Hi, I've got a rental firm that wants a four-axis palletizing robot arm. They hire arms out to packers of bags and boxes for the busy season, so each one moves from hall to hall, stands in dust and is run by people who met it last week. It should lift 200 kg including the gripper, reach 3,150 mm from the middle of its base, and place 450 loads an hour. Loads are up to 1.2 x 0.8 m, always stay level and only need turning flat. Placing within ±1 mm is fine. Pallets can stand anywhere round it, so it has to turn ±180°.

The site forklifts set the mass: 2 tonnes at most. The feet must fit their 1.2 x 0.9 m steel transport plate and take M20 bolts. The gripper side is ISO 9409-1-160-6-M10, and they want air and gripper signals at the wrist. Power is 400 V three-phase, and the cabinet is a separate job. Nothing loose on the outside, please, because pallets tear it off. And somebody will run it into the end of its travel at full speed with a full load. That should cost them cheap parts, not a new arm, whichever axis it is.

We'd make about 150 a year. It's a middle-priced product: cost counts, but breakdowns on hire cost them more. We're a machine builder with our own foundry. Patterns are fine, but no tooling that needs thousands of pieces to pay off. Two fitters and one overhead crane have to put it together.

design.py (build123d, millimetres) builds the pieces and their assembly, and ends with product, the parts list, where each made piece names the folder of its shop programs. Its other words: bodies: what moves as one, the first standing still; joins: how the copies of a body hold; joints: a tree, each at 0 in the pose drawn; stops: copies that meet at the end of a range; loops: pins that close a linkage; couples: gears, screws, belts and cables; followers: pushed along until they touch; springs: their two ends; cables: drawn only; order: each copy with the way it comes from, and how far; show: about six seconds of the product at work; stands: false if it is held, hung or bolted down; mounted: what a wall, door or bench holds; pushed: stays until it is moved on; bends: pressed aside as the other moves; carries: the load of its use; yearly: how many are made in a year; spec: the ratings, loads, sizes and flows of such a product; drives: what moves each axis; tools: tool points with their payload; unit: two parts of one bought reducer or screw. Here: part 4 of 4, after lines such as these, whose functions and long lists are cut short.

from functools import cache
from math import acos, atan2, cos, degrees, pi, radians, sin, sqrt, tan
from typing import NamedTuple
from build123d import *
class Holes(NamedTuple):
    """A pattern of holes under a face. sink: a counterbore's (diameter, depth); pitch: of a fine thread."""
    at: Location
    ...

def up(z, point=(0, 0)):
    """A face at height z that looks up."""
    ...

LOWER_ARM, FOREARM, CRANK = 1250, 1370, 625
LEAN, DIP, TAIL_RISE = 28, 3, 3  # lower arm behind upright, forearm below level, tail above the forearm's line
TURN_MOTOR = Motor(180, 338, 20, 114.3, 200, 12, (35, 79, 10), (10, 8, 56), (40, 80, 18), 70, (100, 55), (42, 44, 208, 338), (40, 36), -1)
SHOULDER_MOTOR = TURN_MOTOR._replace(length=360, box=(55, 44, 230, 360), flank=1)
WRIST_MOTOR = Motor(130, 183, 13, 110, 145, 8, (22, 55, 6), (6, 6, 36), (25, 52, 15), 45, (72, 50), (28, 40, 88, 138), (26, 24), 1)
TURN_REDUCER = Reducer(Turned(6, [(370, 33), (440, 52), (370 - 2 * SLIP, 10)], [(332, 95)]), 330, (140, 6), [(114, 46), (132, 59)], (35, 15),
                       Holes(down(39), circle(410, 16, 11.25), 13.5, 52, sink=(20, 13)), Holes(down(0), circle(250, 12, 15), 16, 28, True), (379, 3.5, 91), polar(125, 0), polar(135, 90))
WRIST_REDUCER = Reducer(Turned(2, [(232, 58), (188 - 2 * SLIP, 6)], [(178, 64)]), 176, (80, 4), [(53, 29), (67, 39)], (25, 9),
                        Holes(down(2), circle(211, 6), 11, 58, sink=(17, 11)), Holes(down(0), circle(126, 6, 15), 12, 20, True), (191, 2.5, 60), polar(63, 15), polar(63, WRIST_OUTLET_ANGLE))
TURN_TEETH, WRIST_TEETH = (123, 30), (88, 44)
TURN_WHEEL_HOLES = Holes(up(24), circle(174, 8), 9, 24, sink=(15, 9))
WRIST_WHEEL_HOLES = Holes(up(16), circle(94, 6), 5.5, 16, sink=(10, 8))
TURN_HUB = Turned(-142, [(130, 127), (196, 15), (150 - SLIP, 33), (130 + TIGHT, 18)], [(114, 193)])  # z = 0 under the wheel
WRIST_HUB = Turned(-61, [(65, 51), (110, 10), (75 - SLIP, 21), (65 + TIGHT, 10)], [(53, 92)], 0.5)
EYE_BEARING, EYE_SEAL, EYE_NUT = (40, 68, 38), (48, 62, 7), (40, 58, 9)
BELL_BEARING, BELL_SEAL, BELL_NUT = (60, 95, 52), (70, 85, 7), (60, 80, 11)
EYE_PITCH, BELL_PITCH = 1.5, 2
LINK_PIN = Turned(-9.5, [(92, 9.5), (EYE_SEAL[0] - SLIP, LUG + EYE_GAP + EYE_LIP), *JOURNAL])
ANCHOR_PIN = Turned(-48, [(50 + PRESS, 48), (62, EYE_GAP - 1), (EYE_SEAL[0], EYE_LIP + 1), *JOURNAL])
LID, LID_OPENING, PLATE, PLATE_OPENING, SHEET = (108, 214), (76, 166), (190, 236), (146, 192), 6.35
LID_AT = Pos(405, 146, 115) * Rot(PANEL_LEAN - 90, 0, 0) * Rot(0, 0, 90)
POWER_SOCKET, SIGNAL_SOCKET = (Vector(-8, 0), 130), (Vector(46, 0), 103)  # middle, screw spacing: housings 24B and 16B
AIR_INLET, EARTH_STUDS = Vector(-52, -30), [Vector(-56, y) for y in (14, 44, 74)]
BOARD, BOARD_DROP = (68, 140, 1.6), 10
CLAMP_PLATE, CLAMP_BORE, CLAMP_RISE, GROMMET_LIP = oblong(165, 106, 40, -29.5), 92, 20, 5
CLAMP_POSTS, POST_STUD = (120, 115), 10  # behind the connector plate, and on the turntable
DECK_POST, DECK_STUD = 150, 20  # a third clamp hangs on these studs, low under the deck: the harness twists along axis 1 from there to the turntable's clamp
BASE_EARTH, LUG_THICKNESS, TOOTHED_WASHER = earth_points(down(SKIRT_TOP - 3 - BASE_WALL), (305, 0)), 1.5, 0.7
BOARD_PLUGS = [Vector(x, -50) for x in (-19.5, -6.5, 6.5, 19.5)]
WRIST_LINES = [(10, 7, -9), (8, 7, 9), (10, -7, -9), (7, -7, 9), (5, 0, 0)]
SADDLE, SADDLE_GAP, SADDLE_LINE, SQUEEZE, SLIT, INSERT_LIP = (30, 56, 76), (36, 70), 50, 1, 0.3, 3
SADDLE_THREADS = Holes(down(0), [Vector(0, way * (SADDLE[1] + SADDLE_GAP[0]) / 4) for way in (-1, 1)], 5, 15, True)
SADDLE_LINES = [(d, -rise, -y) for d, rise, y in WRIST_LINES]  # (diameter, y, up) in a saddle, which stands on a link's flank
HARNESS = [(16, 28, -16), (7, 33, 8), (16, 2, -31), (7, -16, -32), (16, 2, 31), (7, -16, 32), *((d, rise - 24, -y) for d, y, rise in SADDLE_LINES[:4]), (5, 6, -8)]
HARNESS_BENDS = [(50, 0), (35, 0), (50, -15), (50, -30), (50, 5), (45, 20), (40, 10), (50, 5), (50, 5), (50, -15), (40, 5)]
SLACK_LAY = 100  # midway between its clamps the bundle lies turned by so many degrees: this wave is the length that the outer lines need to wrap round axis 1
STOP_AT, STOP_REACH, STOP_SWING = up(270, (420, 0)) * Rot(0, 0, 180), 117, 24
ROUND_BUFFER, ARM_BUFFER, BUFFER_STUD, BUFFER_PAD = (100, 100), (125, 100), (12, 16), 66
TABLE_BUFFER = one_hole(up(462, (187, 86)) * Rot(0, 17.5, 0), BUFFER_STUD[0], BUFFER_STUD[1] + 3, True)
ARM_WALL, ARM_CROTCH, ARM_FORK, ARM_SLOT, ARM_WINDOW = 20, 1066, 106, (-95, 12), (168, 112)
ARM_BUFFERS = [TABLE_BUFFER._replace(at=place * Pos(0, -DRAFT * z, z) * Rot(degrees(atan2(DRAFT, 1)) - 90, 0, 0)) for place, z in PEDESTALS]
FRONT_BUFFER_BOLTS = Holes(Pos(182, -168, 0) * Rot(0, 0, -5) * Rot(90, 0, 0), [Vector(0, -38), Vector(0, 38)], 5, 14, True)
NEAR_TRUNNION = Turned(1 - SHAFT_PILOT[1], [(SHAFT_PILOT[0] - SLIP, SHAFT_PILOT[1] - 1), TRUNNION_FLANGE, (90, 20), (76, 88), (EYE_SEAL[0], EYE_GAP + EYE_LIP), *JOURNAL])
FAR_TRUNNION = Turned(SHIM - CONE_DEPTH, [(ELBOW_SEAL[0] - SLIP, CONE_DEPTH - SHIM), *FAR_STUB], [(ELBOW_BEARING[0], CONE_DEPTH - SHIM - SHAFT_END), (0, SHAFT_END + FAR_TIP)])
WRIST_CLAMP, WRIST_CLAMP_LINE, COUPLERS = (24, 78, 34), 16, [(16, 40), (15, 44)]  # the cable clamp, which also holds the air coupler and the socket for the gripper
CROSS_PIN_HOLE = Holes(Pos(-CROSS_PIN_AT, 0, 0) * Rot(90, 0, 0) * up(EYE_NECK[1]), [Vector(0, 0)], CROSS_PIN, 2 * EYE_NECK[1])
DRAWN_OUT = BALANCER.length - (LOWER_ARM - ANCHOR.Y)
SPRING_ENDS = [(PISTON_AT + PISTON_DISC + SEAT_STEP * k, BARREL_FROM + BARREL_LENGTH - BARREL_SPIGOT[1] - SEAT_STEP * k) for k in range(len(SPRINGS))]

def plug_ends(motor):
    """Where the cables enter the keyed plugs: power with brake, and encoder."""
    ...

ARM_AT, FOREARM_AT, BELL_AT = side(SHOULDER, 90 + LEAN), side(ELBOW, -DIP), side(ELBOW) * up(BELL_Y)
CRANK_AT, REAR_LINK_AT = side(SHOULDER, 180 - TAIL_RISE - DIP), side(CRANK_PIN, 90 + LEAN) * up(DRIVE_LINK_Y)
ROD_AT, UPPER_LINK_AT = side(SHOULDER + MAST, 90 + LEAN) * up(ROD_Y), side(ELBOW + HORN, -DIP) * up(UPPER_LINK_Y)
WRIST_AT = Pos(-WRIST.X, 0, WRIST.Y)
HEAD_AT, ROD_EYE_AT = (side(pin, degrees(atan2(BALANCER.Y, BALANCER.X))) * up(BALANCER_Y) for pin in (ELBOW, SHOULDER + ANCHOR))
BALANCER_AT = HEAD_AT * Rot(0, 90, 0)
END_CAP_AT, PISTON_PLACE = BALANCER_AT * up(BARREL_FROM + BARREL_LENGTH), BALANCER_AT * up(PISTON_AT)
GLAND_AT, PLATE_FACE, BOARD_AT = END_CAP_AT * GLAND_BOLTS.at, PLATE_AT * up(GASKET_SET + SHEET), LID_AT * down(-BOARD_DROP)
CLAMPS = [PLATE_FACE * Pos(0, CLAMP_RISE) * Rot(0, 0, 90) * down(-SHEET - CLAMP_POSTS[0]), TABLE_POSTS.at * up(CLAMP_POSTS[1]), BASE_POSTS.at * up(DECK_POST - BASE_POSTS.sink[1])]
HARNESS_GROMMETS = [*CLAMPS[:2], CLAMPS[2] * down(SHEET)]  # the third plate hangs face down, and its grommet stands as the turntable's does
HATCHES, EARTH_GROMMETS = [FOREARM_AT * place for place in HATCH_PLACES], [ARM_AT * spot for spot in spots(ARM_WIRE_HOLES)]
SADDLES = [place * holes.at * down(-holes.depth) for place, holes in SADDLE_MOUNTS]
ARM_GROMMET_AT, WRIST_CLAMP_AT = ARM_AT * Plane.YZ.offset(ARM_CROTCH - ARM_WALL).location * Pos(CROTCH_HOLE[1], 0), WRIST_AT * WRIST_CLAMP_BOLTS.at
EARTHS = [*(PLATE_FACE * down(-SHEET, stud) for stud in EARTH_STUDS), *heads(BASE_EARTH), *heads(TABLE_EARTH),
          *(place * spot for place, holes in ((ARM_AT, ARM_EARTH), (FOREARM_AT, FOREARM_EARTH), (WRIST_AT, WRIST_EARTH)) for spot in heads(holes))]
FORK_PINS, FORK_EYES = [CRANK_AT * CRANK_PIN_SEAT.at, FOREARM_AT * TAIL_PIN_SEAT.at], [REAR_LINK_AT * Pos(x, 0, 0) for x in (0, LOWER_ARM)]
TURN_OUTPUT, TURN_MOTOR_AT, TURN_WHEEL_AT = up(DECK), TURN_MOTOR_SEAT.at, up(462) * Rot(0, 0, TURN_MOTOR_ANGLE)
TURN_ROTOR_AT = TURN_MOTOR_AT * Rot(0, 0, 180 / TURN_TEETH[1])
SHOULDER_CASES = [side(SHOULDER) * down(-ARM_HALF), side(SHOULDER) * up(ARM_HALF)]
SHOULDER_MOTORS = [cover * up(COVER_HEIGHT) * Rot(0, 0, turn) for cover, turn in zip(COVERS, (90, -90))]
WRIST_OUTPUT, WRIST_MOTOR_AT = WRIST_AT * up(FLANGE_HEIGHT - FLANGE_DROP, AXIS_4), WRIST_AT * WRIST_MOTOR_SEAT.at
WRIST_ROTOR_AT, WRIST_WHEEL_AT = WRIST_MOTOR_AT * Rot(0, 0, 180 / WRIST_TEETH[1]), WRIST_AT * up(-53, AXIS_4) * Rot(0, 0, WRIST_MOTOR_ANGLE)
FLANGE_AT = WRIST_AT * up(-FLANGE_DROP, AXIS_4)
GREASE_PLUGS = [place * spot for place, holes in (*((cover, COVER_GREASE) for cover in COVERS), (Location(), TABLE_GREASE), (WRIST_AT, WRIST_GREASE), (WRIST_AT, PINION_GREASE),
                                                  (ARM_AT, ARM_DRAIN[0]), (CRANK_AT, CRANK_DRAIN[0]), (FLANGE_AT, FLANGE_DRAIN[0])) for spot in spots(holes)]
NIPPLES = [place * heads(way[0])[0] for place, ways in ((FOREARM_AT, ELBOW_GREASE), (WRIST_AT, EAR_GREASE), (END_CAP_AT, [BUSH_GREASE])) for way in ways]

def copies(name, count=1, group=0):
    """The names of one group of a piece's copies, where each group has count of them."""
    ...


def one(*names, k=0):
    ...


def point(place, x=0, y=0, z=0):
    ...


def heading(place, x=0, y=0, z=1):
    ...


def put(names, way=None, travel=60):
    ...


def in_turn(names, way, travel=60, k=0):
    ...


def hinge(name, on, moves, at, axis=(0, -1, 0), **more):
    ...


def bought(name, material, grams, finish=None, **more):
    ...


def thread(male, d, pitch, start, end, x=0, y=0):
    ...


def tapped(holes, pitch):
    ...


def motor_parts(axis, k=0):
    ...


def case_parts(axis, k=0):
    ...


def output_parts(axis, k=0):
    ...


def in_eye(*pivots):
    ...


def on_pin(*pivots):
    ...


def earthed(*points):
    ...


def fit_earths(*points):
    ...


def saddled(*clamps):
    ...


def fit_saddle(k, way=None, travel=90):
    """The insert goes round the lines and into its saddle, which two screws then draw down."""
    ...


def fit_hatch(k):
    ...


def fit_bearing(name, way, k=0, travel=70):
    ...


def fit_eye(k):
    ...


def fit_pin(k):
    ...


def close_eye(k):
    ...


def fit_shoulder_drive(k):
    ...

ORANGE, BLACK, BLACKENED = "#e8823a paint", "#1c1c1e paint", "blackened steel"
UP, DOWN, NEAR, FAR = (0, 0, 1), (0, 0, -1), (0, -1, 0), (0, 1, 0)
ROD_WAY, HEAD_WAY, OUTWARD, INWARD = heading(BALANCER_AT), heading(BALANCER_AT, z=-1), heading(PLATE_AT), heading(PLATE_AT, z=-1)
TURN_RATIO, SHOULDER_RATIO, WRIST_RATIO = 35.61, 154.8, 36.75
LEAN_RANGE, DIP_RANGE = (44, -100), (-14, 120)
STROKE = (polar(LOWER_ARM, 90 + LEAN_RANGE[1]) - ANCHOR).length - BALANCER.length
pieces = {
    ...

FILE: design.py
    "Turn pinion washer": bought("shaft end washer 10.5x44x4", "steel", 45), "Wrist pinion washer": bought("shaft end washer 6.4x30x3", "steel", 16),
    "Back buffer": bought("stop buffer 42x58x56, polyurethane on a steel core", "steel", 720, "#e8823a plastic"),
    "Front buffer": bought("stop buffer 32x110x22, polyurethane on a steel plate", "steel", 180, "#e8823a plastic"),
    "Crank buffer": bought("stop buffer 40x150x25, polyurethane on a steel core", "steel", 1050, "#e8823a plastic"),
    **{name: bought("stop buffer {}x{}, polyurethane 90 Shore A on a steel plate with stud M12x16".format(*size), "TPU", grams, "black rubber", threads=[thread(True, 12, 1.75, 0, -BUFFER_STUD[1])])
       for name, size, grams in (("Round buffer", ROUND_BUFFER, 1140), ("Arm buffer", ARM_BUFFER, 1800))},
    "Power socket": bought("modular industrial connector socket 24B, 690 V, 10 poles 70 A, 3 poles 40 A, 4 poles 10 A and earth, keyed", "aluminium", 380, "dark grey paint"),
    "Signal socket": bought("industrial connector socket 16B, 72 poles 50 V 10 A, keyed", "aluminium", 290, "dark grey paint"),
    "Air union": bought("bulkhead push-in union for 10 mm hose, M20x1", "brass", 50, "steel", threads=[thread(True, 20, 1, 0, -24)]),
    "Air union nut": bought("thin nut M20x1", "brass", 10, "steel", threads=[thread(False, 20, 1, 0, 6)]),
    "Earth lug": bought("ring terminal M6 for 6 mm2 earth wire", "copper", 2),
    "Earth washer": bought("toothed lock washer DIN 6798 A 6.4", "spring steel", 0.35),
    "Harness grommet": bought("split strain-relief cable clamp grommet 92, for eleven lines", "rubber NBR", 120, "black rubber"),
    "Arm grommet": bought("split strain-relief cable clamp grommet 112, for five lines", "rubber NBR", 360, "black rubber"),
    "Earth grommet": bought("split push-in strain-relief grommet 16, for a cable of 5", "rubber NBR", 6, "black rubber"),
    "Deck grommet": bought("open cable grommet 104", "rubber NBR", 80, "black rubber"),
    "Wrist cable clamp": bought("split rubber cable clamp for five lines, with steel spacer sleeves", "rubber NBR", 90, "black rubber"),
    "Cable clamp": bought("cable clamp saddle 30x56x76, with two threads M5", "aluminium", 140, threads=tapped(SADDLE_THREADS, 0.8)),
    "Clamp insert": bought("slit strain-relief insert for a cable clamp, for five lines", "rubber NBR", 85, "black rubber"),
    "Air coupler": bought("straight push-in coupler for 10 mm hose", "brass", 35, "steel"),
    "Tool socket": bought("M12 cable socket, 12 poles 30 V 1.5 A, keyed", "brass", 40, "steel"),
    **{f"{name} clamp post": bought(f"hexagon spacer M8x{length} male-female", "steel", round(1.1 * length), threads=[thread(True, 8, 1.25, 0, -POST_STUD), thread(False, 8, 1.25, length, length - 18)])
       for name, length in zip(("Long", "Short"), CLAMP_POSTS)},
    "Deck clamp post": bought(f"hexagon spacer M8x{DECK_POST} male-male", "steel", 180, threads=[thread(True, 8, 1.25, 0, -POST_STUD), thread(True, 8, 1.25, DECK_POST, DECK_POST + DECK_STUD)]),
    "Deck clamp nut": {"bought": "ISO7040 M8", "finish": "zinc steel"},
    "Output dowel": {"bought": "ISO2338 10x24"}, "Dog dowel": {"bought": "ISO2338 10x40"}, "Zero plate dowel": {"bought": "ISO2338 6x24"},
    "Grease nipple": bought("grease nipple DIN 71412 A M10x1", "steel", 7, threads=[thread(True, 10, 1, 0, -5.5)]),
    "Breather": bought("sintered bronze breather plug M12", "brass", 18, threads=[thread(True, 12, 1.75, 0, -8)]),
    "Drain plug": bought("taper screw plug DIN 906 M18x1.5", "steel", 16, threads=[thread(True, 18, 1.5, 0, -10)]),
    "Earth screw": {"bought": "ISO4762 M6x12", "finish": "zinc steel"},
    "Standoff": bought("hexagon spacer M3x10 male-female", "brass", 2, threads=[thread(True, 3, 0.5, 0, -4), thread(False, 3, 0.5, BOARD_DROP, 3)]),
    "Cross pin": {"bought": "ISO2338 16x70"}, "Cross pin set screw": {"bought": "ISO4026 M10x16", "finish": BLACKENED},
    "Grease plug": bought("taper screw plug DIN 906 M10x1", "steel", 4, BLACKENED, threads=[thread(True, 10, 1, 0, -8)]),
    **{name: {"bought": f"ISO4762 {size}", "finish": BLACKENED} for size, names in {
        "M3x6": ["Board screw"], "M4x10": ["Socket screw"], "M5x12": ["Lid screw", "Hatch screw", "Crush tube screw", "Earth cover screw"], "M6x16": ["Wrist trunnion screw", "Wrist pinion screw"],
        "M5x16": ["Plate screw", "Front buffer screw", "Fork pin screw", "Bell cap screw", "Link pin screw", "Eye cap screw", "Wrist wheel screw", "Gland screw", "Clamp screw"],
        "M6x25": ["Zero plate screw"], "M6x45": ["Wrist clamp screw"], "M8x20": ["Head screw", "Clamp plate screw"], "M8x25": ["Wrist motor bolt"], "M8x30": ["Turn wheel screw", "End cap screw"],
        "M10x25": ["Turn pinion screw"], "M10x30": ["Trunnion screw", "Crank buffer screw"], "M10x35": ["Input gear screw"], "M10x40": ["Elbow shaft screw"], "M10x65": ["Wrist case bolt"],
        "M12x30": ["Flange bolt"], "M12x35": ["Motor bolt"], "M12x40": ["Anchor pin screw"], "M12x60": ["Turntable bolt", "Back buffer screw"], "M12x80": ["Cover bolt"], "M12x110": ["Fork cap screw"],
        "M16x70": ["Base bolt"], "M16x150": ["Output bolt"], "M20x45": ["Piston bolt"], "M20x55": ["Dog screw"], "M20x80": ["Elbow bolt"]}.items() for name in names},
}

for name, shape, nut, pitch in (("Link pin", LINK_PIN, EYE_NUT, EYE_PITCH), ("Anchor pin", ANCHOR_PIN, EYE_NUT, EYE_PITCH), ("Near trunnion", NEAR_TRUNNION, EYE_NUT, EYE_PITCH), ("Far trunnion", FAR_TRUNNION, BELL_NUT, BELL_PITCH)):
    tip = shape.z + sum(length for _, length in shape.outside)
    pieces[name]["threads"] = [thread(True, nut[0], pitch, tip, tip - shape.outside[-1][1])]
for name, motor, pitch in (("Turn", TURN_MOTOR, 1.5), ("Shoulder", SHOULDER_MOTOR, 1.5), ("Wrist", WRIST_MOTOR, 1)):
    pieces[f"{name} motor rotor"] |= {"finish": "steel", "threads": [thread(False, motor.shaft[2], pitch, -motor.shaft[1], 2.6 * motor.shaft[2] - motor.shaft[1])]}
pieces["Turn reducer output"]["threads"] = tapped(TURN_REDUCER.output_holes, 2)
pieces["Wrist reducer output"]["threads"] = tapped(WRIST_REDUCER.output_holes, 1.75)
pieces["Turn reducer input"]["threads"] = tapped(Holes(up(0), TURN_WHEEL_HOLES.points, 8, TURN_HUB.outside[1][1]), 1.25)
pieces["Wrist reducer input"]["threads"] = tapped(Holes(up(0), WRIST_WHEEL_HOLES.points, 5, WRIST_HUB.outside[1][1]), 0.8)

# The cycloid discs, which orbit, go with their carriers, and the units' own bearings with their cases
bodies = {
    "base": one("Base"),
    "stop lever": one("Stop lever"),
    "turntable": [*one("Turntable", "Stop dog", "Dog plate", "Dog screw", "Turn seal", "Turn hub bearing outer", "Turn case O-ring"), *case_parts("Turn"), *motor_parts("Turn"),
                  *copies("Turntable bolt", 16), *copies("Crush tube", 2), *copies("Crush tube screw", 2), *copies("Anchor pin", 2), *copies("Anchor pin screw", 2), *on_pin(3, 5),
                  *one("Clamp plate", "Harness grommet", k=1), *copies("Short clamp post", 2), *copies("Clamp plate screw", 2, 1), *saddled(0), *earthed(4, 5), *copies("Dog dowel", 2), "Round buffer-1",
                  *(name for k in (0, 1) for name in case_parts("Shoulder", k) + motor_parts("Shoulder", k) + one("Shoulder cover", "Shoulder case O-ring", k=k)),
                  *copies("Cover bolt", 48), *copies("Motor bolt", 12), *copies("Motor O-ring", 3), *copies("Grease plug", 8)],
    "axis 1 wheel": [*one("Turn reducer input", "Turn wheel", "Turn hub bearing inner"), *copies("Turn wheel screw", 8)],
    "axis 1 rotor": [*one("Turn motor rotor", "Turn pinion", "Turn pinion washer", "Turn pinion screw"), "Motor key-3"],
    **{f"axis {k + 2} rotor": one("Shoulder motor rotor", "Shoulder input gear", "Input gear screw", "Motor key", k=k) for k in (0, 1)},
    "lower arm": [*one("Lower arm", "Back buffer", "Front buffer", "Arm grommet", "Inner output O-ring", "Outer output O-ring", "Crank bearing outer", "Near trunnion", "Far trunnion", "Bell bearing inner", "Bell lock nut"),
                  *output_parts("Shoulder"), *copies("Output bolt", 12), *copies("Back buffer screw", 2), *copies("Front buffer screw", 2),
                  *one("Elbow shaft", "Elbow shim", "Elbow bolt"), *copies("Elbow shaft screw", 8), *copies("Trunnion screw", 8), *copies("Elbow bearing inner", 2), *on_pin(4),
                  *saddled(1), *earthed(6, 7), *copies("Earth grommet", 2), *one("Earth cover"), *copies("Earth cover screw", 4), *copies("Arm buffer", 2), *one("Output dowel", "Outlet O-ring", k=1), "Grease plug-11"],
    "crank": [*one("Crank", "Crank buffer", "Crank shaft", "Crank bearing inner", "Fork pin", "Fork bearing inner", "Fork cap", "Fork cap screw"), *copies("Crank buffer screw", 2), *output_parts("Shoulder", 1),
              *one("Inner output O-ring", "Outer output O-ring", k=1), *copies("Output bolt", 12, 1), *copies("Fork pin screw", 3), *one("Output dowel", "Outlet O-ring", k=2), "Grease plug-12"],
    "rear link": [*one("Rear link"), *copies("Fork bearing outer", 2), *copies("Circlip", 2)],
    "forearm": [*one("Forearm"), *copies("Hatch", 3), *copies("Hatch screw", 12), *one("Fork pin", "Fork bearing inner", "Fork cap", "Fork cap screw", k=1), *copies("Fork pin screw", 3, 1),
                *(name for piece in ("Elbow bearing outer", "Elbow seal", "Elbow inner seal", "Wrist bearing outer", "Wrist seal", "Wrist bearing cap", "Grease nipple") for name in copies(piece, 2)),
                *saddled(2, 3, 4), *earthed(8, 9)],
    "bell crank": [*one("Bell crank", "Bell bearing outer", "Bell seal", "Bell cap"), *copies("Bell cap screw", 6), *on_pin(1, 2)],
    "levelling rod": [*one("Levelling rod"), *in_eye(2, 3)],
    "upper link": [*one("Upper link"), *in_eye(0, 1)],
    "wrist": [*one("Wrist housing", "Wrist hub bearing outer", "Flange seal", "Wrist case O-ring", "Wrist motor O-ring"), *case_parts("Wrist"), *motor_parts("Wrist"), *on_pin(0),
              *one("Wrist cable clamp", "Air coupler", "Tool socket", "Zero plate"), *copies("Zero plate dowel", 2), *copies("Zero plate screw", 2),
              *copies("Wrist clamp screw", 2), *copies("Wrist shim", 2), *copies("Grease nipple", 2, 1), *earthed(10),
              *copies("Wrist trunnion", 2), *copies("Wrist bearing inner", 2), *copies("Wrist trunnion screw", 8), *copies("Wrist case bolt", 6), *copies("Wrist motor bolt", 4), *copies("Grease plug", 2, 4)],
    "axis 4 wheel": [*one("Wrist reducer input", "Wrist wheel", "Wrist hub bearing inner"), *copies("Wrist wheel screw", 6)],
    "axis 4 rotor": one("Wrist motor rotor", "Wrist pinion", "Wrist pinion washer", "Wrist pinion screw", "Wrist motor key"),
    "flange": [*one("Tool flange", "Flange sleeve", "Flange sleeve O-ring"), *output_parts("Wrist"), *copies("Flange bolt", 6), *one("Output dowel", "Outlet O-ring", k=3), "Grease plug-13"],
    "balancer barrel": [*one("Balancer head", "Barrel", "End cap", "Gland", "Wiper", "Outer spring", "Inner spring"), *copies("Rod bush", 2), *copies("Breather", 2), "Grease nipple-5",
                        *copies("Head screw", 12), *copies("End cap screw", 12), *copies("Gland screw", 6), *in_eye(4)],
    "balancer rod": [*one("Piston", "Guide strip", "Piston bolt", "Piston rod", "Rod eye", "Cross pin", "Cross pin set screw"), *in_eye(5)],
}

# The controller keeps crank and lower arm 25 to 155 degrees apart, and buffers stop them beyond that. "after" stands for that shared limit
# The links' pivots have no range of their own: they swing as far as the loops take them
joints = [
    hinge("axis 1", "base", "turntable", TURN_OUTPUT, UP, range=[-180, 180]),
    hinge("axis 2", "turntable", "lower arm", SHOULDER_CASES[0], range=[LEAN - lean for lean in LEAN_RANGE], after={"axis 3": 22}),
    hinge("axis 3", "turntable", "crank", SHOULDER_CASES[1], range=[dip - DIP for dip in DIP_RANGE], after={"axis 2": 87}),
    hinge("elbow", "lower arm", "forearm", FOREARM_AT),
    hinge("wrist pitch", "forearm", "wrist", WRIST_AT),
    hinge("axis 4", "wrist", "flange", WRIST_OUTPUT, UP, range=[-360, 360]),
    hinge("crank pin", "crank", "rear link", FORK_EYES[0]),
    hinge("bell crank pivot", "lower arm", "bell crank", BELL_AT),
    hinge("mast pin", "turntable", "levelling rod", ROD_AT),
    hinge("upper link pin", "bell crank", "upper link", UPPER_LINK_AT),
    hinge("balancer pivot", "lower arm", "balancer barrel", HEAD_AT),
    {"name": "balancer stroke", "type": "slide", "on": "balancer barrel", "moves": "balancer rod", "at": point(END_CAP_AT), "axis": ROD_WAY, "range": [-DRAWN_OUT - 1, STROKE + 1]},
    hinge("stop lever", "base", "stop lever", STOP_AT, UP, range=[-STOP_SWING, STOP_SWING]),
    hinge("axis 1 wheel", "turntable", "axis 1 wheel", TURN_WHEEL_AT, UP),
    hinge("axis 1 rotor", "turntable", "axis 1 rotor", TURN_MOTOR_AT, UP),
    hinge("axis 2 rotor", "turntable", "axis 2 rotor", SHOULDER_MOTORS[0]),
    hinge("axis 3 rotor", "turntable", "axis 3 rotor", SHOULDER_MOTORS[1]),
    hinge("axis 4 wheel", "wrist", "axis 4 wheel", WRIST_WHEEL_AT, UP),
    hinge("axis 4 rotor", "wrist", "axis 4 rotor", WRIST_MOTOR_AT, UP),
]

# The balancer is closed in a press and hung on with the lower arm upright; the harness is pulled into each link before its grommets and clamps close round it
order = [
    put(one("Base")), put(one("Deck grommet"), DOWN), *fit_earths(3), put(one("Drain plug"), FAR),
    *in_turn(["Turn sleeve", "Turn sleeve O-ring", "Sleeve liner", "Stop lever", "Stop pin", "Outlet O-ring"], UP, 300),
    {"group": "turntable", "steps": [
        put(case_parts("Turn") + output_parts("Turn") + one("Turn reducer input")), put(one("Output dowel"), DOWN), put(one("Turn wheel"), UP), put(copies("Turn wheel screw", 8), UP), fit_bearing("Turn hub", UP),
        *in_turn(["Turn case O-ring", "Turntable"], UP, 180), put(copies("Turntable bolt", 16) + one("Stop dog") + copies("Crush tube", 2), DOWN, 110),
        put(copies("Dog dowel", 2) + copies("Crush tube screw", 2), DOWN, 80), *in_turn(["Dog plate", "Dog screw"], UP), put(one("Round buffer"), heading(TABLE_BUFFER.at)),
        put(copies("Grease plug", 2, 3), UP, 30), put(["Anchor pin-1"], FAR), put(["Anchor pin-2", "Anchor pin screw-1"], NEAR), put(["Anchor pin screw-2"], FAR)]},
    put(["@turntable"], UP, 300), put(copies("Base bolt", 12), DOWN, 100),
    {"group": "deck clamp", "steps": [put(["Clamp plate-3"]), put(["Harness grommet-3"], UP)]},
    put(copies("Deck clamp post", 2), DOWN), put(["@deck clamp"], DOWN), put(copies("Deck clamp nut", 2), DOWN), put(one("Turn seal"), UP, 40),
    {"group": "clamp plate", "steps": [put(["Clamp plate-2"]), put(["Harness grommet-2"], UP), *fit_saddle(0)]},
    *fit_earths(4, 5), put(copies("Short clamp post", 2), UP), put(["@clamp plate"], UP), put(copies("Clamp plate screw", 2, 1), UP),
    {"group": "motor 1", "steps": [put(motor_parts("Turn") + one("Turn motor rotor")), put(["Motor key-3"], heading(TURN_ROTOR_AT, 1, 0, 0)), put(["Motor O-ring-3"], DOWN, 100),
                                   *in_turn(["Turn pinion", "Turn pinion washer", "Turn pinion screw"], DOWN, 90)]},
    put(["@motor 1"], UP, 560), put(copies("Motor bolt", 4, 2), UP, 380),
    {"group": "crank", "steps": [put(one("Crank")), put(one("Outlet O-ring", k=2), FAR), put(["Grease plug-12"], heading(GREASE_PLUGS[11])), put(one("Crank shaft"), NEAR, 90), fit_bearing("Crank", NEAR),
                                 put(one("Crank buffer"), FAR), put(copies("Crank buffer screw", 2), FAR)]},
    {"group": "lower arm", "steps": [put(one("Lower arm")), put(one("Arm grommet"), heading(ARM_GROMMET_AT)), *fit_saddle(1, heading(ARM_AT, -1, 0, 0), 360),
                                     put(["@crank"], FAR, 140), put(one("Back buffer"), NEAR), put(copies("Back buffer screw", 2), NEAR, 80),
                                     put(one("Front buffer"), heading(ARM_AT * FRONT_BUFFER_BOLTS.at)), put(copies("Front buffer screw", 2), heading(ARM_AT * FRONT_BUFFER_BOLTS.at)),
                                     *(put(one("Arm buffer", k=k), heading(ARM_AT * hole.at), 25) for k, hole in enumerate(ARM_BUFFERS)), put(copies("Earth grommet", 2), FAR), *fit_earths(6, 7),
                                     put(one("Outlet O-ring", k=1), NEAR), put(["Grease plug-11"], heading(GREASE_PLUGS[10]))]},
    put(["@lower arm"], UP, 520), *fit_shoulder_drive(0), *fit_shoulder_drive(1),
    {"group": "forearm", "steps": [
        put(one("Forearm")),
        *(step for k, way in enumerate((NEAR, FAR)) for step in (put(one("Elbow inner seal", "Wrist bearing cap", k=k), way, 70), fit_bearing("Elbow", way, k), fit_bearing("Wrist", way, k), put(one("Elbow seal", "Wrist seal", k=k), way))),
        put(copies("Grease nipple", 2), heading(NIPPLES[0])), *fit_earths(8, 9)]},
    put(["@forearm"], heading(ARM_AT, 1, 0, 0), 300), *in_turn(["Elbow shaft", "Near trunnion"], NEAR, 300), put(copies("Elbow shaft screw", 8), NEAR),
    *in_turn(["Elbow shim", "Far trunnion", "Elbow bolt"], FAR, 170), put(copies("Trunnion screw", 8), FAR), *fit_hatch(0), *fit_hatch(1), *fit_hatch(2),
    put(one("Earth cover"), FAR), put(copies("Earth cover screw", 4), FAR),
    {"group": "rear link", "steps": [put(one("Rear link")), fit_bearing("Fork", FAR), fit_bearing("Fork", FAR, 1), put(copies("Circlip", 2), FAR)]},
    put(["@rear link"], heading(CRANK_AT, 1, 0, 0), 200), put(copies("Fork pin", 2), FAR, 130), put(copies("Fork cap", 2), NEAR), put(copies("Fork pin screw", 6) + copies("Fork cap screw", 2), FAR, 130),
    {"group": "upper link", "steps": [put(one("Upper link")), *fit_eye(0), *fit_eye(1)]},
    {"group": "bell crank", "steps": [put(one("Bell crank")), put(one("Bell seal"), FAR, 70), fit_bearing("Bell", FAR), *fit_pin(1), *fit_pin(2), put(["@upper link"], NEAR, 80), *close_eye(1)]},
    {"group": "wrist reducer", "steps": [put(case_parts("Wrist") + output_parts("Wrist") + one("Wrist reducer input")), put(one("Output dowel", k=3), DOWN),
                                         put(one("Wrist wheel", "Wrist case O-ring"), UP, 70), put(copies("Wrist wheel screw", 6), UP), fit_bearing("Wrist hub", UP)]},
    {"group": "tool flange", "steps": [put(one("Tool flange")), *in_turn(["Flange sleeve", "Flange sleeve O-ring"], UP, 150),
                                       put(one("Outlet O-ring", k=3), UP), put(["Grease plug-13"], heading(GREASE_PLUGS[12]))]},
    {"group": "motor 4", "steps": [put(motor_parts("Wrist") + one("Wrist motor rotor")), put(one("Wrist motor key"), heading(WRIST_ROTOR_AT, 1, 0, 0)),
                                   *in_turn(["Wrist motor O-ring", "Wrist pinion", "Wrist pinion washer", "Wrist pinion screw"], DOWN, 70)]},
    {"group": "wrist", "steps": [put(one("Wrist housing")), put(["@wrist reducer"], DOWN, 90), put(copies("Wrist case bolt", 6), DOWN, 90), put(["@tool flange"], DOWN, 170), put(copies("Flange bolt", 6), DOWN),
                                 put(["Flange seal-1", "Grease plug-9"], UP, 30), put(["Grease plug-10"], NEAR, 30), put(["@motor 4"], UP, 120), put(copies("Wrist motor bolt", 4), UP, 220), *fit_pin(0),
                                 put(copies("Zero plate dowel", 2), FAR), put(one("Zero plate"), FAR), put(copies("Zero plate screw", 2), FAR),
                                 *fit_earths(10), put(one("Wrist cable clamp"), UP), put(one("Air coupler", "Tool socket") + copies("Grease nipple", 2, 1), (1, 0, 0)), put(copies("Wrist clamp screw", 2), UP, 70)]},
    *({"group": f"wrist trunnion {k + 1}", "steps": [put(one("Wrist trunnion", k=k)), put(one("Wrist shim", k=k), way, 120)]} for k, way in enumerate((FAR, NEAR))),
    put(["@wrist"], (-1, 0, 0), 220), put(["@wrist trunnion 1"], NEAR, 120), put(copies("Wrist trunnion screw", 4), NEAR), put(["@wrist trunnion 2"], FAR, 120), put(copies("Wrist trunnion screw", 4, 1), FAR),
    put(["@bell crank"], FAR, 140), *in_turn(["Bell lock nut", "Bell cap"], FAR), put(copies("Bell cap screw", 6), FAR), *close_eye(0),
    {"group": "levelling rod", "steps": [put(one("Levelling rod")), *fit_eye(2), *fit_eye(3)]},
    put(["@levelling rod"], FAR, 90), *close_eye(2), *close_eye(3),
    {"group": "end cap", "steps": [put(one("End cap")), *(put([bush], ROD_WAY, 70) for bush in copies("Rod bush", 2)), *in_turn(["Wiper", "Gland"], ROD_WAY, 70),
                                   put(copies("Gland screw", 6) + ["Breather-2"], ROD_WAY), put(["Grease nipple-5"], heading(NIPPLES[4]))]},
    {"group": "balancer", "steps": [
        put(one("Piston")), {"put": one("Guide strip"), "in_place": "wound"}, put(one("Piston rod"), ROD_WAY), put(one("Piston bolt"), HEAD_WAY),
        *in_turn(["Inner spring", "Outer spring"], ROD_WAY, 800), put(["@end cap"], ROD_WAY, 200), put(one("Rod eye"), ROD_WAY),
        put(one("Cross pin"), heading(ROD_EYE_AT * CROSS_PIN_HOLE.at), 100), put(one("Cross pin set screw"), NEAR), put(one("Barrel"), HEAD_WAY, 760), put(copies("End cap screw", 12), ROD_WAY),
        put(one("Balancer head"), HEAD_WAY), put(copies("Head screw", 12) + one("Breather"), HEAD_WAY), *fit_eye(4), *fit_eye(5)]},
    put(["@balancer"], NEAR, 90), *close_eye(4), *close_eye(5),
    {"group": "connector plate", "steps": [put(one("Connector plate")), put(one("Power socket", "Signal socket", "Air union"), OUTWARD), put(copies("Socket screw", 8), OUTWARD),
                                           put(one("Air union nut"), INWARD), *fit_earths(0, 1, 2), put(copies("Long clamp post", 2), INWARD),
                                           *in_turn(["Clamp plate", "Harness grommet"], INWARD), put(copies("Clamp plate screw", 2), INWARD)]},
    put(one("Plate gasket"), OUTWARD), put(["@connector plate"], OUTWARD, 170), put(copies("Plate screw", 6), OUTWARD),
    {"group": "battery lid", "steps": [put(one("Battery lid")), *(put(names, heading(BOARD_AT)) for names in (copies("Standoff", 4), one("Battery board"), copies("Board screw", 4)))]},
    put(["@battery lid"], heading(LID_AT)), put(copies("Lid screw", 4), heading(LID_AT)),
]


def gripped(body, place, wall, x, y):
    """Straight through a grommet."""
    return [[body, point(place, x, y, z), heading(place)] for z in (-GROMMET_LIP, wall + GROMMET_LIP)]


def behind_plate(at):
    return ["base", point(PLATE_FACE * Pos(at), z=-24), INWARD]


def slack_wave(x, y):
    """The slack lies in a wave round axis 1 and back. Nothing holds it between the two grommets, so the whole length takes the twist."""
    foot, top = point(HARNESS_GROMMETS[2], z=SHEET + GROMMET_LIP)[2], point(HARNESS_GROMMETS[1], z=-GROMMET_LIP)[2]
    way = []
    for body, share in (("base", 0.25), ("base", 0.5), ("turntable", 0.75)):
        slope = radians(SLACK_LAY) * pi * sin(2 * pi * share) / (top - foot)
        way.append(beside(body, up(foot + share * (top - foot)) * Rot(0, 0, SLACK_LAY * sin(pi * share) ** 2), (x, y, 0), (-slope * y, slope * x, 1)))
    return way


def through_axis(k):
    """Line k through the grommet behind the connector plate, down to the one under the deck, up the sleeve of axis 1 and through the turntable's grommet."""
    (_, x, y), (radius, angle) = HARNESS[k], HARNESS_BENDS[k]
    entry, upper, lower = (gripped(body, place, SHEET, x, y) for body, place in zip(("base", "turntable", "base"), HARNESS_GROMMETS))
    bend = beside("base", HARNESS_GROMMETS[2] * up(-GROMMET_LIP, (x, y)) * Rot(0, 0, angle), (radius, 0, -radius), (-1, 0, 0))
    return [*entry, bend, *lower, *slack_wave(x, y), *upper]


def at_lug(body, k, angle, leaving=False, rise=0.5):
    """A wire's end on the rim of the lug at earth point k."""
    rim, way = EARTHS[k] * Rot(0, 0, angle), 1 if leaving else -1
    return [body, point(rim, 7, 0, TOOTHED_WASHER + LUG_THICKNESS + 2), heading(rim, way, 0, way * rise)]


def plug(body, motor, place, k):
    """Straight into a motor's plug. k: 0 for power, 1 for the encoder, whose cable passes the power plug."""
    return [[body, point(place * plug_ends(motor)[k], z=z), heading(place)] for z in [-motor.plug[1]] * k + [0]]


def to_shoulder(motor, k):
    """Over the clamp plate's end, under the crank, out through a cheek's window and along the motor's underside."""
    out = 2 * motor - 1
    bends = [[((-72, 43, 726), (-1, 0, 0)), ((-148, 46, 634), (0, 0, -1)), ((-166, 165, 500), (-0.1, 1, -0.3)), ((-176, 280, 486), (-0.15, 1, 0))],
             [((-68, 40, 705), (-1, 0, 0)), ((-122, 44, 635), (0, 0, -1)), ((-148, 165, 520), (-0.2, 1, -0.3)), ((-162, 280, 510), (-0.2, 1, 0.25))]][k]
    return [*(["turntable", [x, out * y, z], [u, out * v, w]] for (x, y, z), (u, v, w) in bends), *plug("turntable", SHOULDER_MOTOR, SHOULDER_MOTORS[motor], k)]


def in_link(body, place, rise, y, *stations):
    """A line that lies rise over the middle of its bundle, which passes (x, y, direction) in a link's plane."""
    frames = [place * Pos(u, v) * Rot(0, 0, angle) for u, v, angle in stations]
    return [[body, point(frame, 0, rise, y), heading(frame, 1, 0, 0)] for frame in frames]


def clamped(body, clamp, k):
    """Line k through a saddle."""
    _, y, rise = SADDLE_LINES[k]
    return [[body, point(SADDLES[clamp], way * (SADDLE[0] / 2 + INSERT_LIP), y, SADDLE_LINE + rise), heading(SADDLES[clamp], 1, 0, 0)] for way in (-1, 1)]


def beside(body, place, at, way):
    return [body, point(place, *at), heading(place, *way)]


def over_shoulder(k):
    """From clamp to clamp in a free loop round the pivot, where a swing changes the least length; the bundle twists a quarter turn on its way."""
    rise, y, _ = Vector(WRIST_LINES[k][1:]).rotate(Axis.Z, 45)
    return [*clamped("turntable", 0, k), *in_link("lower arm", ARM_AT, rise, y - 36, (-24, 0, -62)), *clamped("lower arm", 1, k)]


def over_elbow(k):
    """From the lower arm's grommet loosely round the back of the elbow shaft, and into the forearm's first clamp."""
    _, rise, y = WRIST_LINES[k]
    return [*gripped("lower arm", ARM_GROMMET_AT, ARM_WALL, rise, y), *in_link("lower arm", ARM_AT, rise, y, (LOWER_ARM - 36, 52, 35)),
            *in_link("forearm", FOREARM_AT, rise, y + 12, (-40, 110, 60)), *clamped("forearm", 2, k)]


def over_wrist(k):
    """Through the forearm's other clamps, and in a bight inside its nose to the wrist's clamp."""
    _, rise, y = WRIST_LINES[k]
    return [*clamped("forearm", 3, k), *clamped("forearm", 4, k), *in_link("forearm", FOREARM_AT, rise, y, (1185, 100, -4), (1300, -4, -10)),
            *(beside("wrist", WRIST_CLAMP_AT, (way * WRIST_CLAMP[0] / 2, y, WRIST_CLAMP_LINE + rise), (-1, 0, 0)) for way in (1, -1))]


def to_wrist(k):
    return [*over_shoulder(k), *in_link("lower arm", ARM_AT, *WRIST_LINES[k][1:], (600, -92, 0)), *over_elbow(k), *over_wrist(k)]


def out_to_lug(k):
    """An earth wire comes along the lower arm's hollow, from the shoulder (0) or the elbow (1), and goes out through its grommet to a lug."""
    place, way = EARTH_GROMMETS[k], 1 - 2 * k
    return [beside("lower arm", place, (-110 * way, 17, -100), (way, -0.18, 0.3)), *gripped("lower arm", place * up(-ARM_WALL), ARM_WALL, 0, 0),
            beside("lower arm", place, (23 * way, 0, 28), (way, 0, 0)), at_lug("lower arm", 6 + k, 180 - 180 * k)]


def backward(way):
    return [[body, at, [-v for v in along]] for body, at, along in way[::-1]]


# Supplies, all from the cabinet, which holds the fuses, the drives and the two-channel stop circuit that cuts them. All cables are robot cables for 90 C and fixed bends of three diameters.
#   400 V three-phase from drives 1 to 4, by the power socket: motor 1 17 A (41 peak), motors 2 and 3 21 A (52 peak) on 70 A poles and 4 x 6 mm2, motor 4 8.4 A (21 peak) on 40 A poles and 4 x 1.5 mm2
#   24 V from brake outputs 1 to 4, 1.1 A each, by the power socket's 10 A poles and a common return, on a screened pair in each power cable
#   5 V 0.2 A and a serial pair for each encoder, and its motor's thermal protector, by the signal socket and the encoder cables
#   24 V 1.5 A and ten signals for the gripper's valves and sensors, by the signal socket to the tool socket on the wrist
#   3.6 V 0.4 mA from the fused cells of the battery board to the signal socket's battery pins, one lead for each encoder
#   earth from the power socket to each motor, and on 6 mm2 to plate and base, and from link to link up to the wrist, clamped between each lug and the joint
#   air at 7 bar to the coupler on the wrist, from where the gripper's own hose and lead go down through the flange
RUNS = [(POWER_SOCKET[0] + Vector(0, 42), plug("turntable", TURN_MOTOR, TURN_MOTOR_AT, 0)), (SIGNAL_SOCKET[0] + Vector(-12, 36), plug("turntable", TURN_MOTOR, TURN_MOTOR_AT, 1)),
        (POWER_SOCKET[0] + Vector(-9, 20), to_shoulder(0, 0)), (SIGNAL_SOCKET[0] + Vector(-12, -2), to_shoulder(0, 1)),
        (POWER_SOCKET[0] + Vector(9, 20), to_shoulder(1, 0)), (SIGNAL_SOCKET[0] + Vector(-2, -2), to_shoulder(1, 1)),
        (AIR_INLET, to_wrist(0)), (SIGNAL_SOCKET[0] + Vector(-12, -14), to_wrist(1)),
        (POWER_SOCKET[0] + Vector(0, -30), [*to_wrist(2), *plug("wrist", WRIST_MOTOR, WRIST_MOTOR_AT, 0)]), (SIGNAL_SOCKET[0] + Vector(-12, -26), [*to_wrist(3), *plug("wrist", WRIST_MOTOR, WRIST_MOTOR_AT, 1)])]
EARTH_RUNS = [[behind_plate(POWER_SOCKET[0] + Vector(-12, 4)), ["base", point(PLATE_FACE, -42, 9, -45), heading(PLATE_FACE, -1, 0.2, 0)], ["base", point(EARTHS[0], -8, 0, LUG_THICKNESS), OUTWARD]],
              [at_lug("base", 1, 180, True, 9), ["base", [400, -74, 180], [-1, 0, 0]], ["base", [325, -60, 205], [-1, 1, 0.4]], at_lug("base", 3, 90)],
              [at_lug("base", 2, 0, True, 3), *through_axis(-1), ["turntable", [18, -52, 684], [0, -1, 0]], ["turntable", [2, -84, 600], [-0.1, -0.1, -1]], at_lug("turntable", 4, 45)],
              [at_lug("turntable", 5, 0, True, 1), ["turntable", [-40, -84, 620], [0, 0.1, 1]], ["turntable", [-42, -44, 678], [0, 1, 0.3]], *over_shoulder(4), *out_to_lug(0)],
              [*backward(out_to_lug(1)), *over_elbow(4), beside("forearm", HATCHES[0], (14, -2, -22), (0.5, -0.2, 1)), at_lug("forearm", 8, 180, rise=0)],
              [at_lug("forearm", 9, 180, True, 0), beside("forearm", HATCHES[0], (37, 18, -28), (0, 0.4, -1)), beside("forearm", HATCHES[0], (64, 24, -52), (1, 0, 0)), *over_wrist(4),
               beside("wrist", WRIST_CLAMP_AT, (-68, 32, 17), (0, 1, 0)), at_lug("wrist", 10, 180)]]
# Every line through axis 1 is made for twisting, with its screens wound on, not braided
LINE_NAMES = [f"robot torsion {kind}, PUR, rated +/-360 degrees a metre" for kind in (
    *["motor cable 4 x 6 mm2 with brake pair", "encoder cable"] * 3, "air hose", "gripper cable", "motor cable 4 x 1.5 mm2 with brake pair", "encoder cable", "earth wire 6 mm2")]
cables = [{"name": name, "d": d, "finish": finish, "through": way} for name, d, finish, way in [
    *((LINE_NAMES[k], HARNESS[k][0], "black rubber", [behind_plate(start), *through_axis(k), *onward]) for k, (start, onward) in enumerate(RUNS)),
    *(("battery lead", 3, "red plastic", [["base", point(BOARD_AT * Pos(at), z=BOARD[2] + 7), heading(BOARD_AT)], ["base", [400, 82, 95 + 13 * k], [1, 0, 0]],
                          ["base", point(PLATE_FACE * Pos(SIGNAL_SOCKET[0]), 11, 20 * k - 30, -24), OUTWARD]]) for k, at in enumerate(BOARD_PLUGS[::-1])),
    *((LINE_NAMES[-1], HARNESS[-1][0], "green plastic", way) for way in EARTH_RUNS),
]]

product = {
    "name": "Four-axis palletizing robot, 200 kg",
    "yearly": 150,
    "pieces": pieces,
    "bodies": bodies,

    "joins": [[a, b, "press"] for a, b in [
        ("Turn sleeve-1", "Base-1"), ("Stop pin-1", "Base-1"), ("Deck grommet-1", "Base-1"), *((name, "Lower arm-1") for name in copies("Earth grommet", 2)),
        ("Turn seal-1", "Turntable-1"), ("Turn hub bearing inner-1", "Turn reducer input-1"),
        ("Anchor pin-1", "Turntable-1"), ("Anchor pin-2", "Turntable-1"), ("Crank shaft-1", "Crank-1"), ("Crank bearing inner-1", "Crank shaft-1"),
        *((name, "Forearm-1") for piece in ("Elbow bearing outer", "Elbow seal", "Elbow inner seal", "Wrist bearing outer", "Wrist seal") for name in copies(piece, 2)),
        *((name, "Rear link-1") for name in copies("Fork bearing outer", 2)), ("Bell seal-1", "Bell crank-1"), ("Bell bearing outer-1", "Bell crank-1"),
        *zip(copies("Output dowel", 4), one("Turn reducer output") + copies("Shoulder reducer output", 2) + one("Wrist reducer output")),
        *((name, "Turntable-1") for name in copies("Dog dowel", 2)), ("Dog dowel-1", "Stop dog-1"),
        *zip(copies("Eye seal", 6), one("Upper link", "Upper link", "Levelling rod", "Levelling rod", "Balancer head", "Rod eye")),
        ("Flange seal-1", "Wrist housing-1"), ("Wrist hub bearing inner-1", "Wrist reducer input-1"), ("Air coupler-1", "Wrist cable clamp-1"), ("Tool socket-1", "Wrist cable clamp-1"),
        *((name, "Wrist housing-1") for name in copies("Zero plate dowel", 2)), ("Flange sleeve-1", "Tool flange-1"), ("Rod bush-1", "End cap-1"), ("Rod bush-2", "End cap-1")]]
    + [[a, b, "snap"] for a, b in [*zip(copies("Harness grommet", len(CLAMPS)), copies("Clamp plate", len(CLAMPS))), ("Arm grommet-1", "Lower arm-1")]]
    + [["Sleeve liner-1", "Turn sleeve-1", "glue"]],
    "joints": joints,
    "stops": [{"joint": "stop lever", "at": way * STOP_SWING, "between": one("Stop lever", "Base")} for way in (-1, 1)],
    "bends": [list(pair) for pair in zip(one("Round buffer") + copies("Arm buffer", 2), one("Crank", "Crank", "Forearm"))],
    "followers": [{"joint": "stop lever", "between": one("Stop lever", "Stop dog"), "pushed": True}],
    "loops": [{"between": between, "at": point(at), "axis": NEAR} for between, at in (
        (["rear link", "forearm"], FORK_EYES[1]), (["levelling rod", "bell crank"], ROD_AT * Pos(LOWER_ARM, 0, 0)),
        (["upper link", "wrist"], UPPER_LINK_AT * Pos(FOREARM, 0, 0)), (["balancer rod", "turntable"], ROD_EYE_AT))],
    "couples": [
        {"follows": "axis 1 wheel", "drive": "axis 1", "ratio": -TURN_RATIO, "between": ["Turn reducer input-1", "Turn reducer output-1"], "unit": True},
        {"follows": "axis 1 rotor", "drive": "axis 1 wheel", "ratio": -TURN_TEETH[0] / TURN_TEETH[1], "between": ["Turn pinion-1", "Turn wheel-1"]},
        *({"follows": f"axis {k + 2} rotor", "drive": f"axis {k + 2}", "ratio": SHOULDER_RATIO, "between": one("Shoulder input gear", "Shoulder reducer output", k=k), "unit": True} for k in (0, 1)),
        {"follows": "axis 4 wheel", "drive": "axis 4", "ratio": WRIST_RATIO, "between": ["Wrist reducer input-1", "Wrist reducer output-1"], "unit": True},
        {"follows": "axis 4 rotor", "drive": "axis 4 wheel", "ratio": -WRIST_TEETH[0] / WRIST_TEETH[1], "between": ["Wrist pinion-1", "Wrist wheel-1"]}],
    "springs": [{"copy": name, "from": ["balancer rod", point(BALANCER_AT, z=start)], "to": ["balancer barrel", point(BALANCER_AT, z=end)]}
                for name, (start, end) in zip(one("Outer spring", "Inner spring"), SPRING_ENDS)],
    # Rated: motor torque x ratio x 0.8, or the reducer's rating if less; peak: 2.5 times that, for starting and stopping.
    # The speeds are the highest. With the load far out, the controller slows the axes to keep within the peaks and 20 kN m of tilt on axis 1.
    "drives": [{"joint": "axis 1", "by": one("Turn motor stator", "Turn motor rotor"), "rated": 3130, "peak": 7840, "speed": 105, "brake": True},
               {"joint": "axis 2", "by": one("Shoulder motor stator", "Shoulder motor rotor"), "rated": 4330, "peak": 10800, "speed": 105, "brake": True},
               {"joint": "axis 3", "by": one("Shoulder motor stator", "Shoulder motor rotor", k=1), "rated": 4330, "peak": 10800, "speed": 115, "brake": True},
               {"joint": "axis 4", "by": one("Wrist motor stator", "Wrist motor rotor"), "rated": 675, "peak": 1690, "speed": 240, "brake": True}],
    "tools": [{"on": "Tool flange-1", "at": point(FLANGE_AT), "payload_kg": 200}],
    "cables": cables,
    "order": order,
    # It picks from a conveyor, lifts, swings to the pallet with the load drawn in, turns it, sets it down and comes back.
    "show": [{"move": {"axis 2": 36, "axis 3": 42}, "seconds": 0.9}, {"move": {"axis 2": 22, "axis 3": 24}, "seconds": 0.8},
             {"move": {"axis 1": 90, "axis 4": 90}, "seconds": 1.5}, {"move": {"axis 2": 74, "axis 3": 46}, "seconds": 1.5},
             {"move": {"axis 2": 36, "axis 3": 16}, "seconds": 1.0}, {"move": {"axis 1": 0, "axis 2": 0, "axis 3": 0, "axis 4": 0}, "seconds": 1.3}],
    "carries": [{"on": ["Tool flange-1"], "newtons": 1962}],
    "stands": False,
    "mounted": ["Base-1"],
    "spec": {"grams": 1800000, "volts": 400, "mates": [["Tool flange-1", "PCD 160"]]},
}
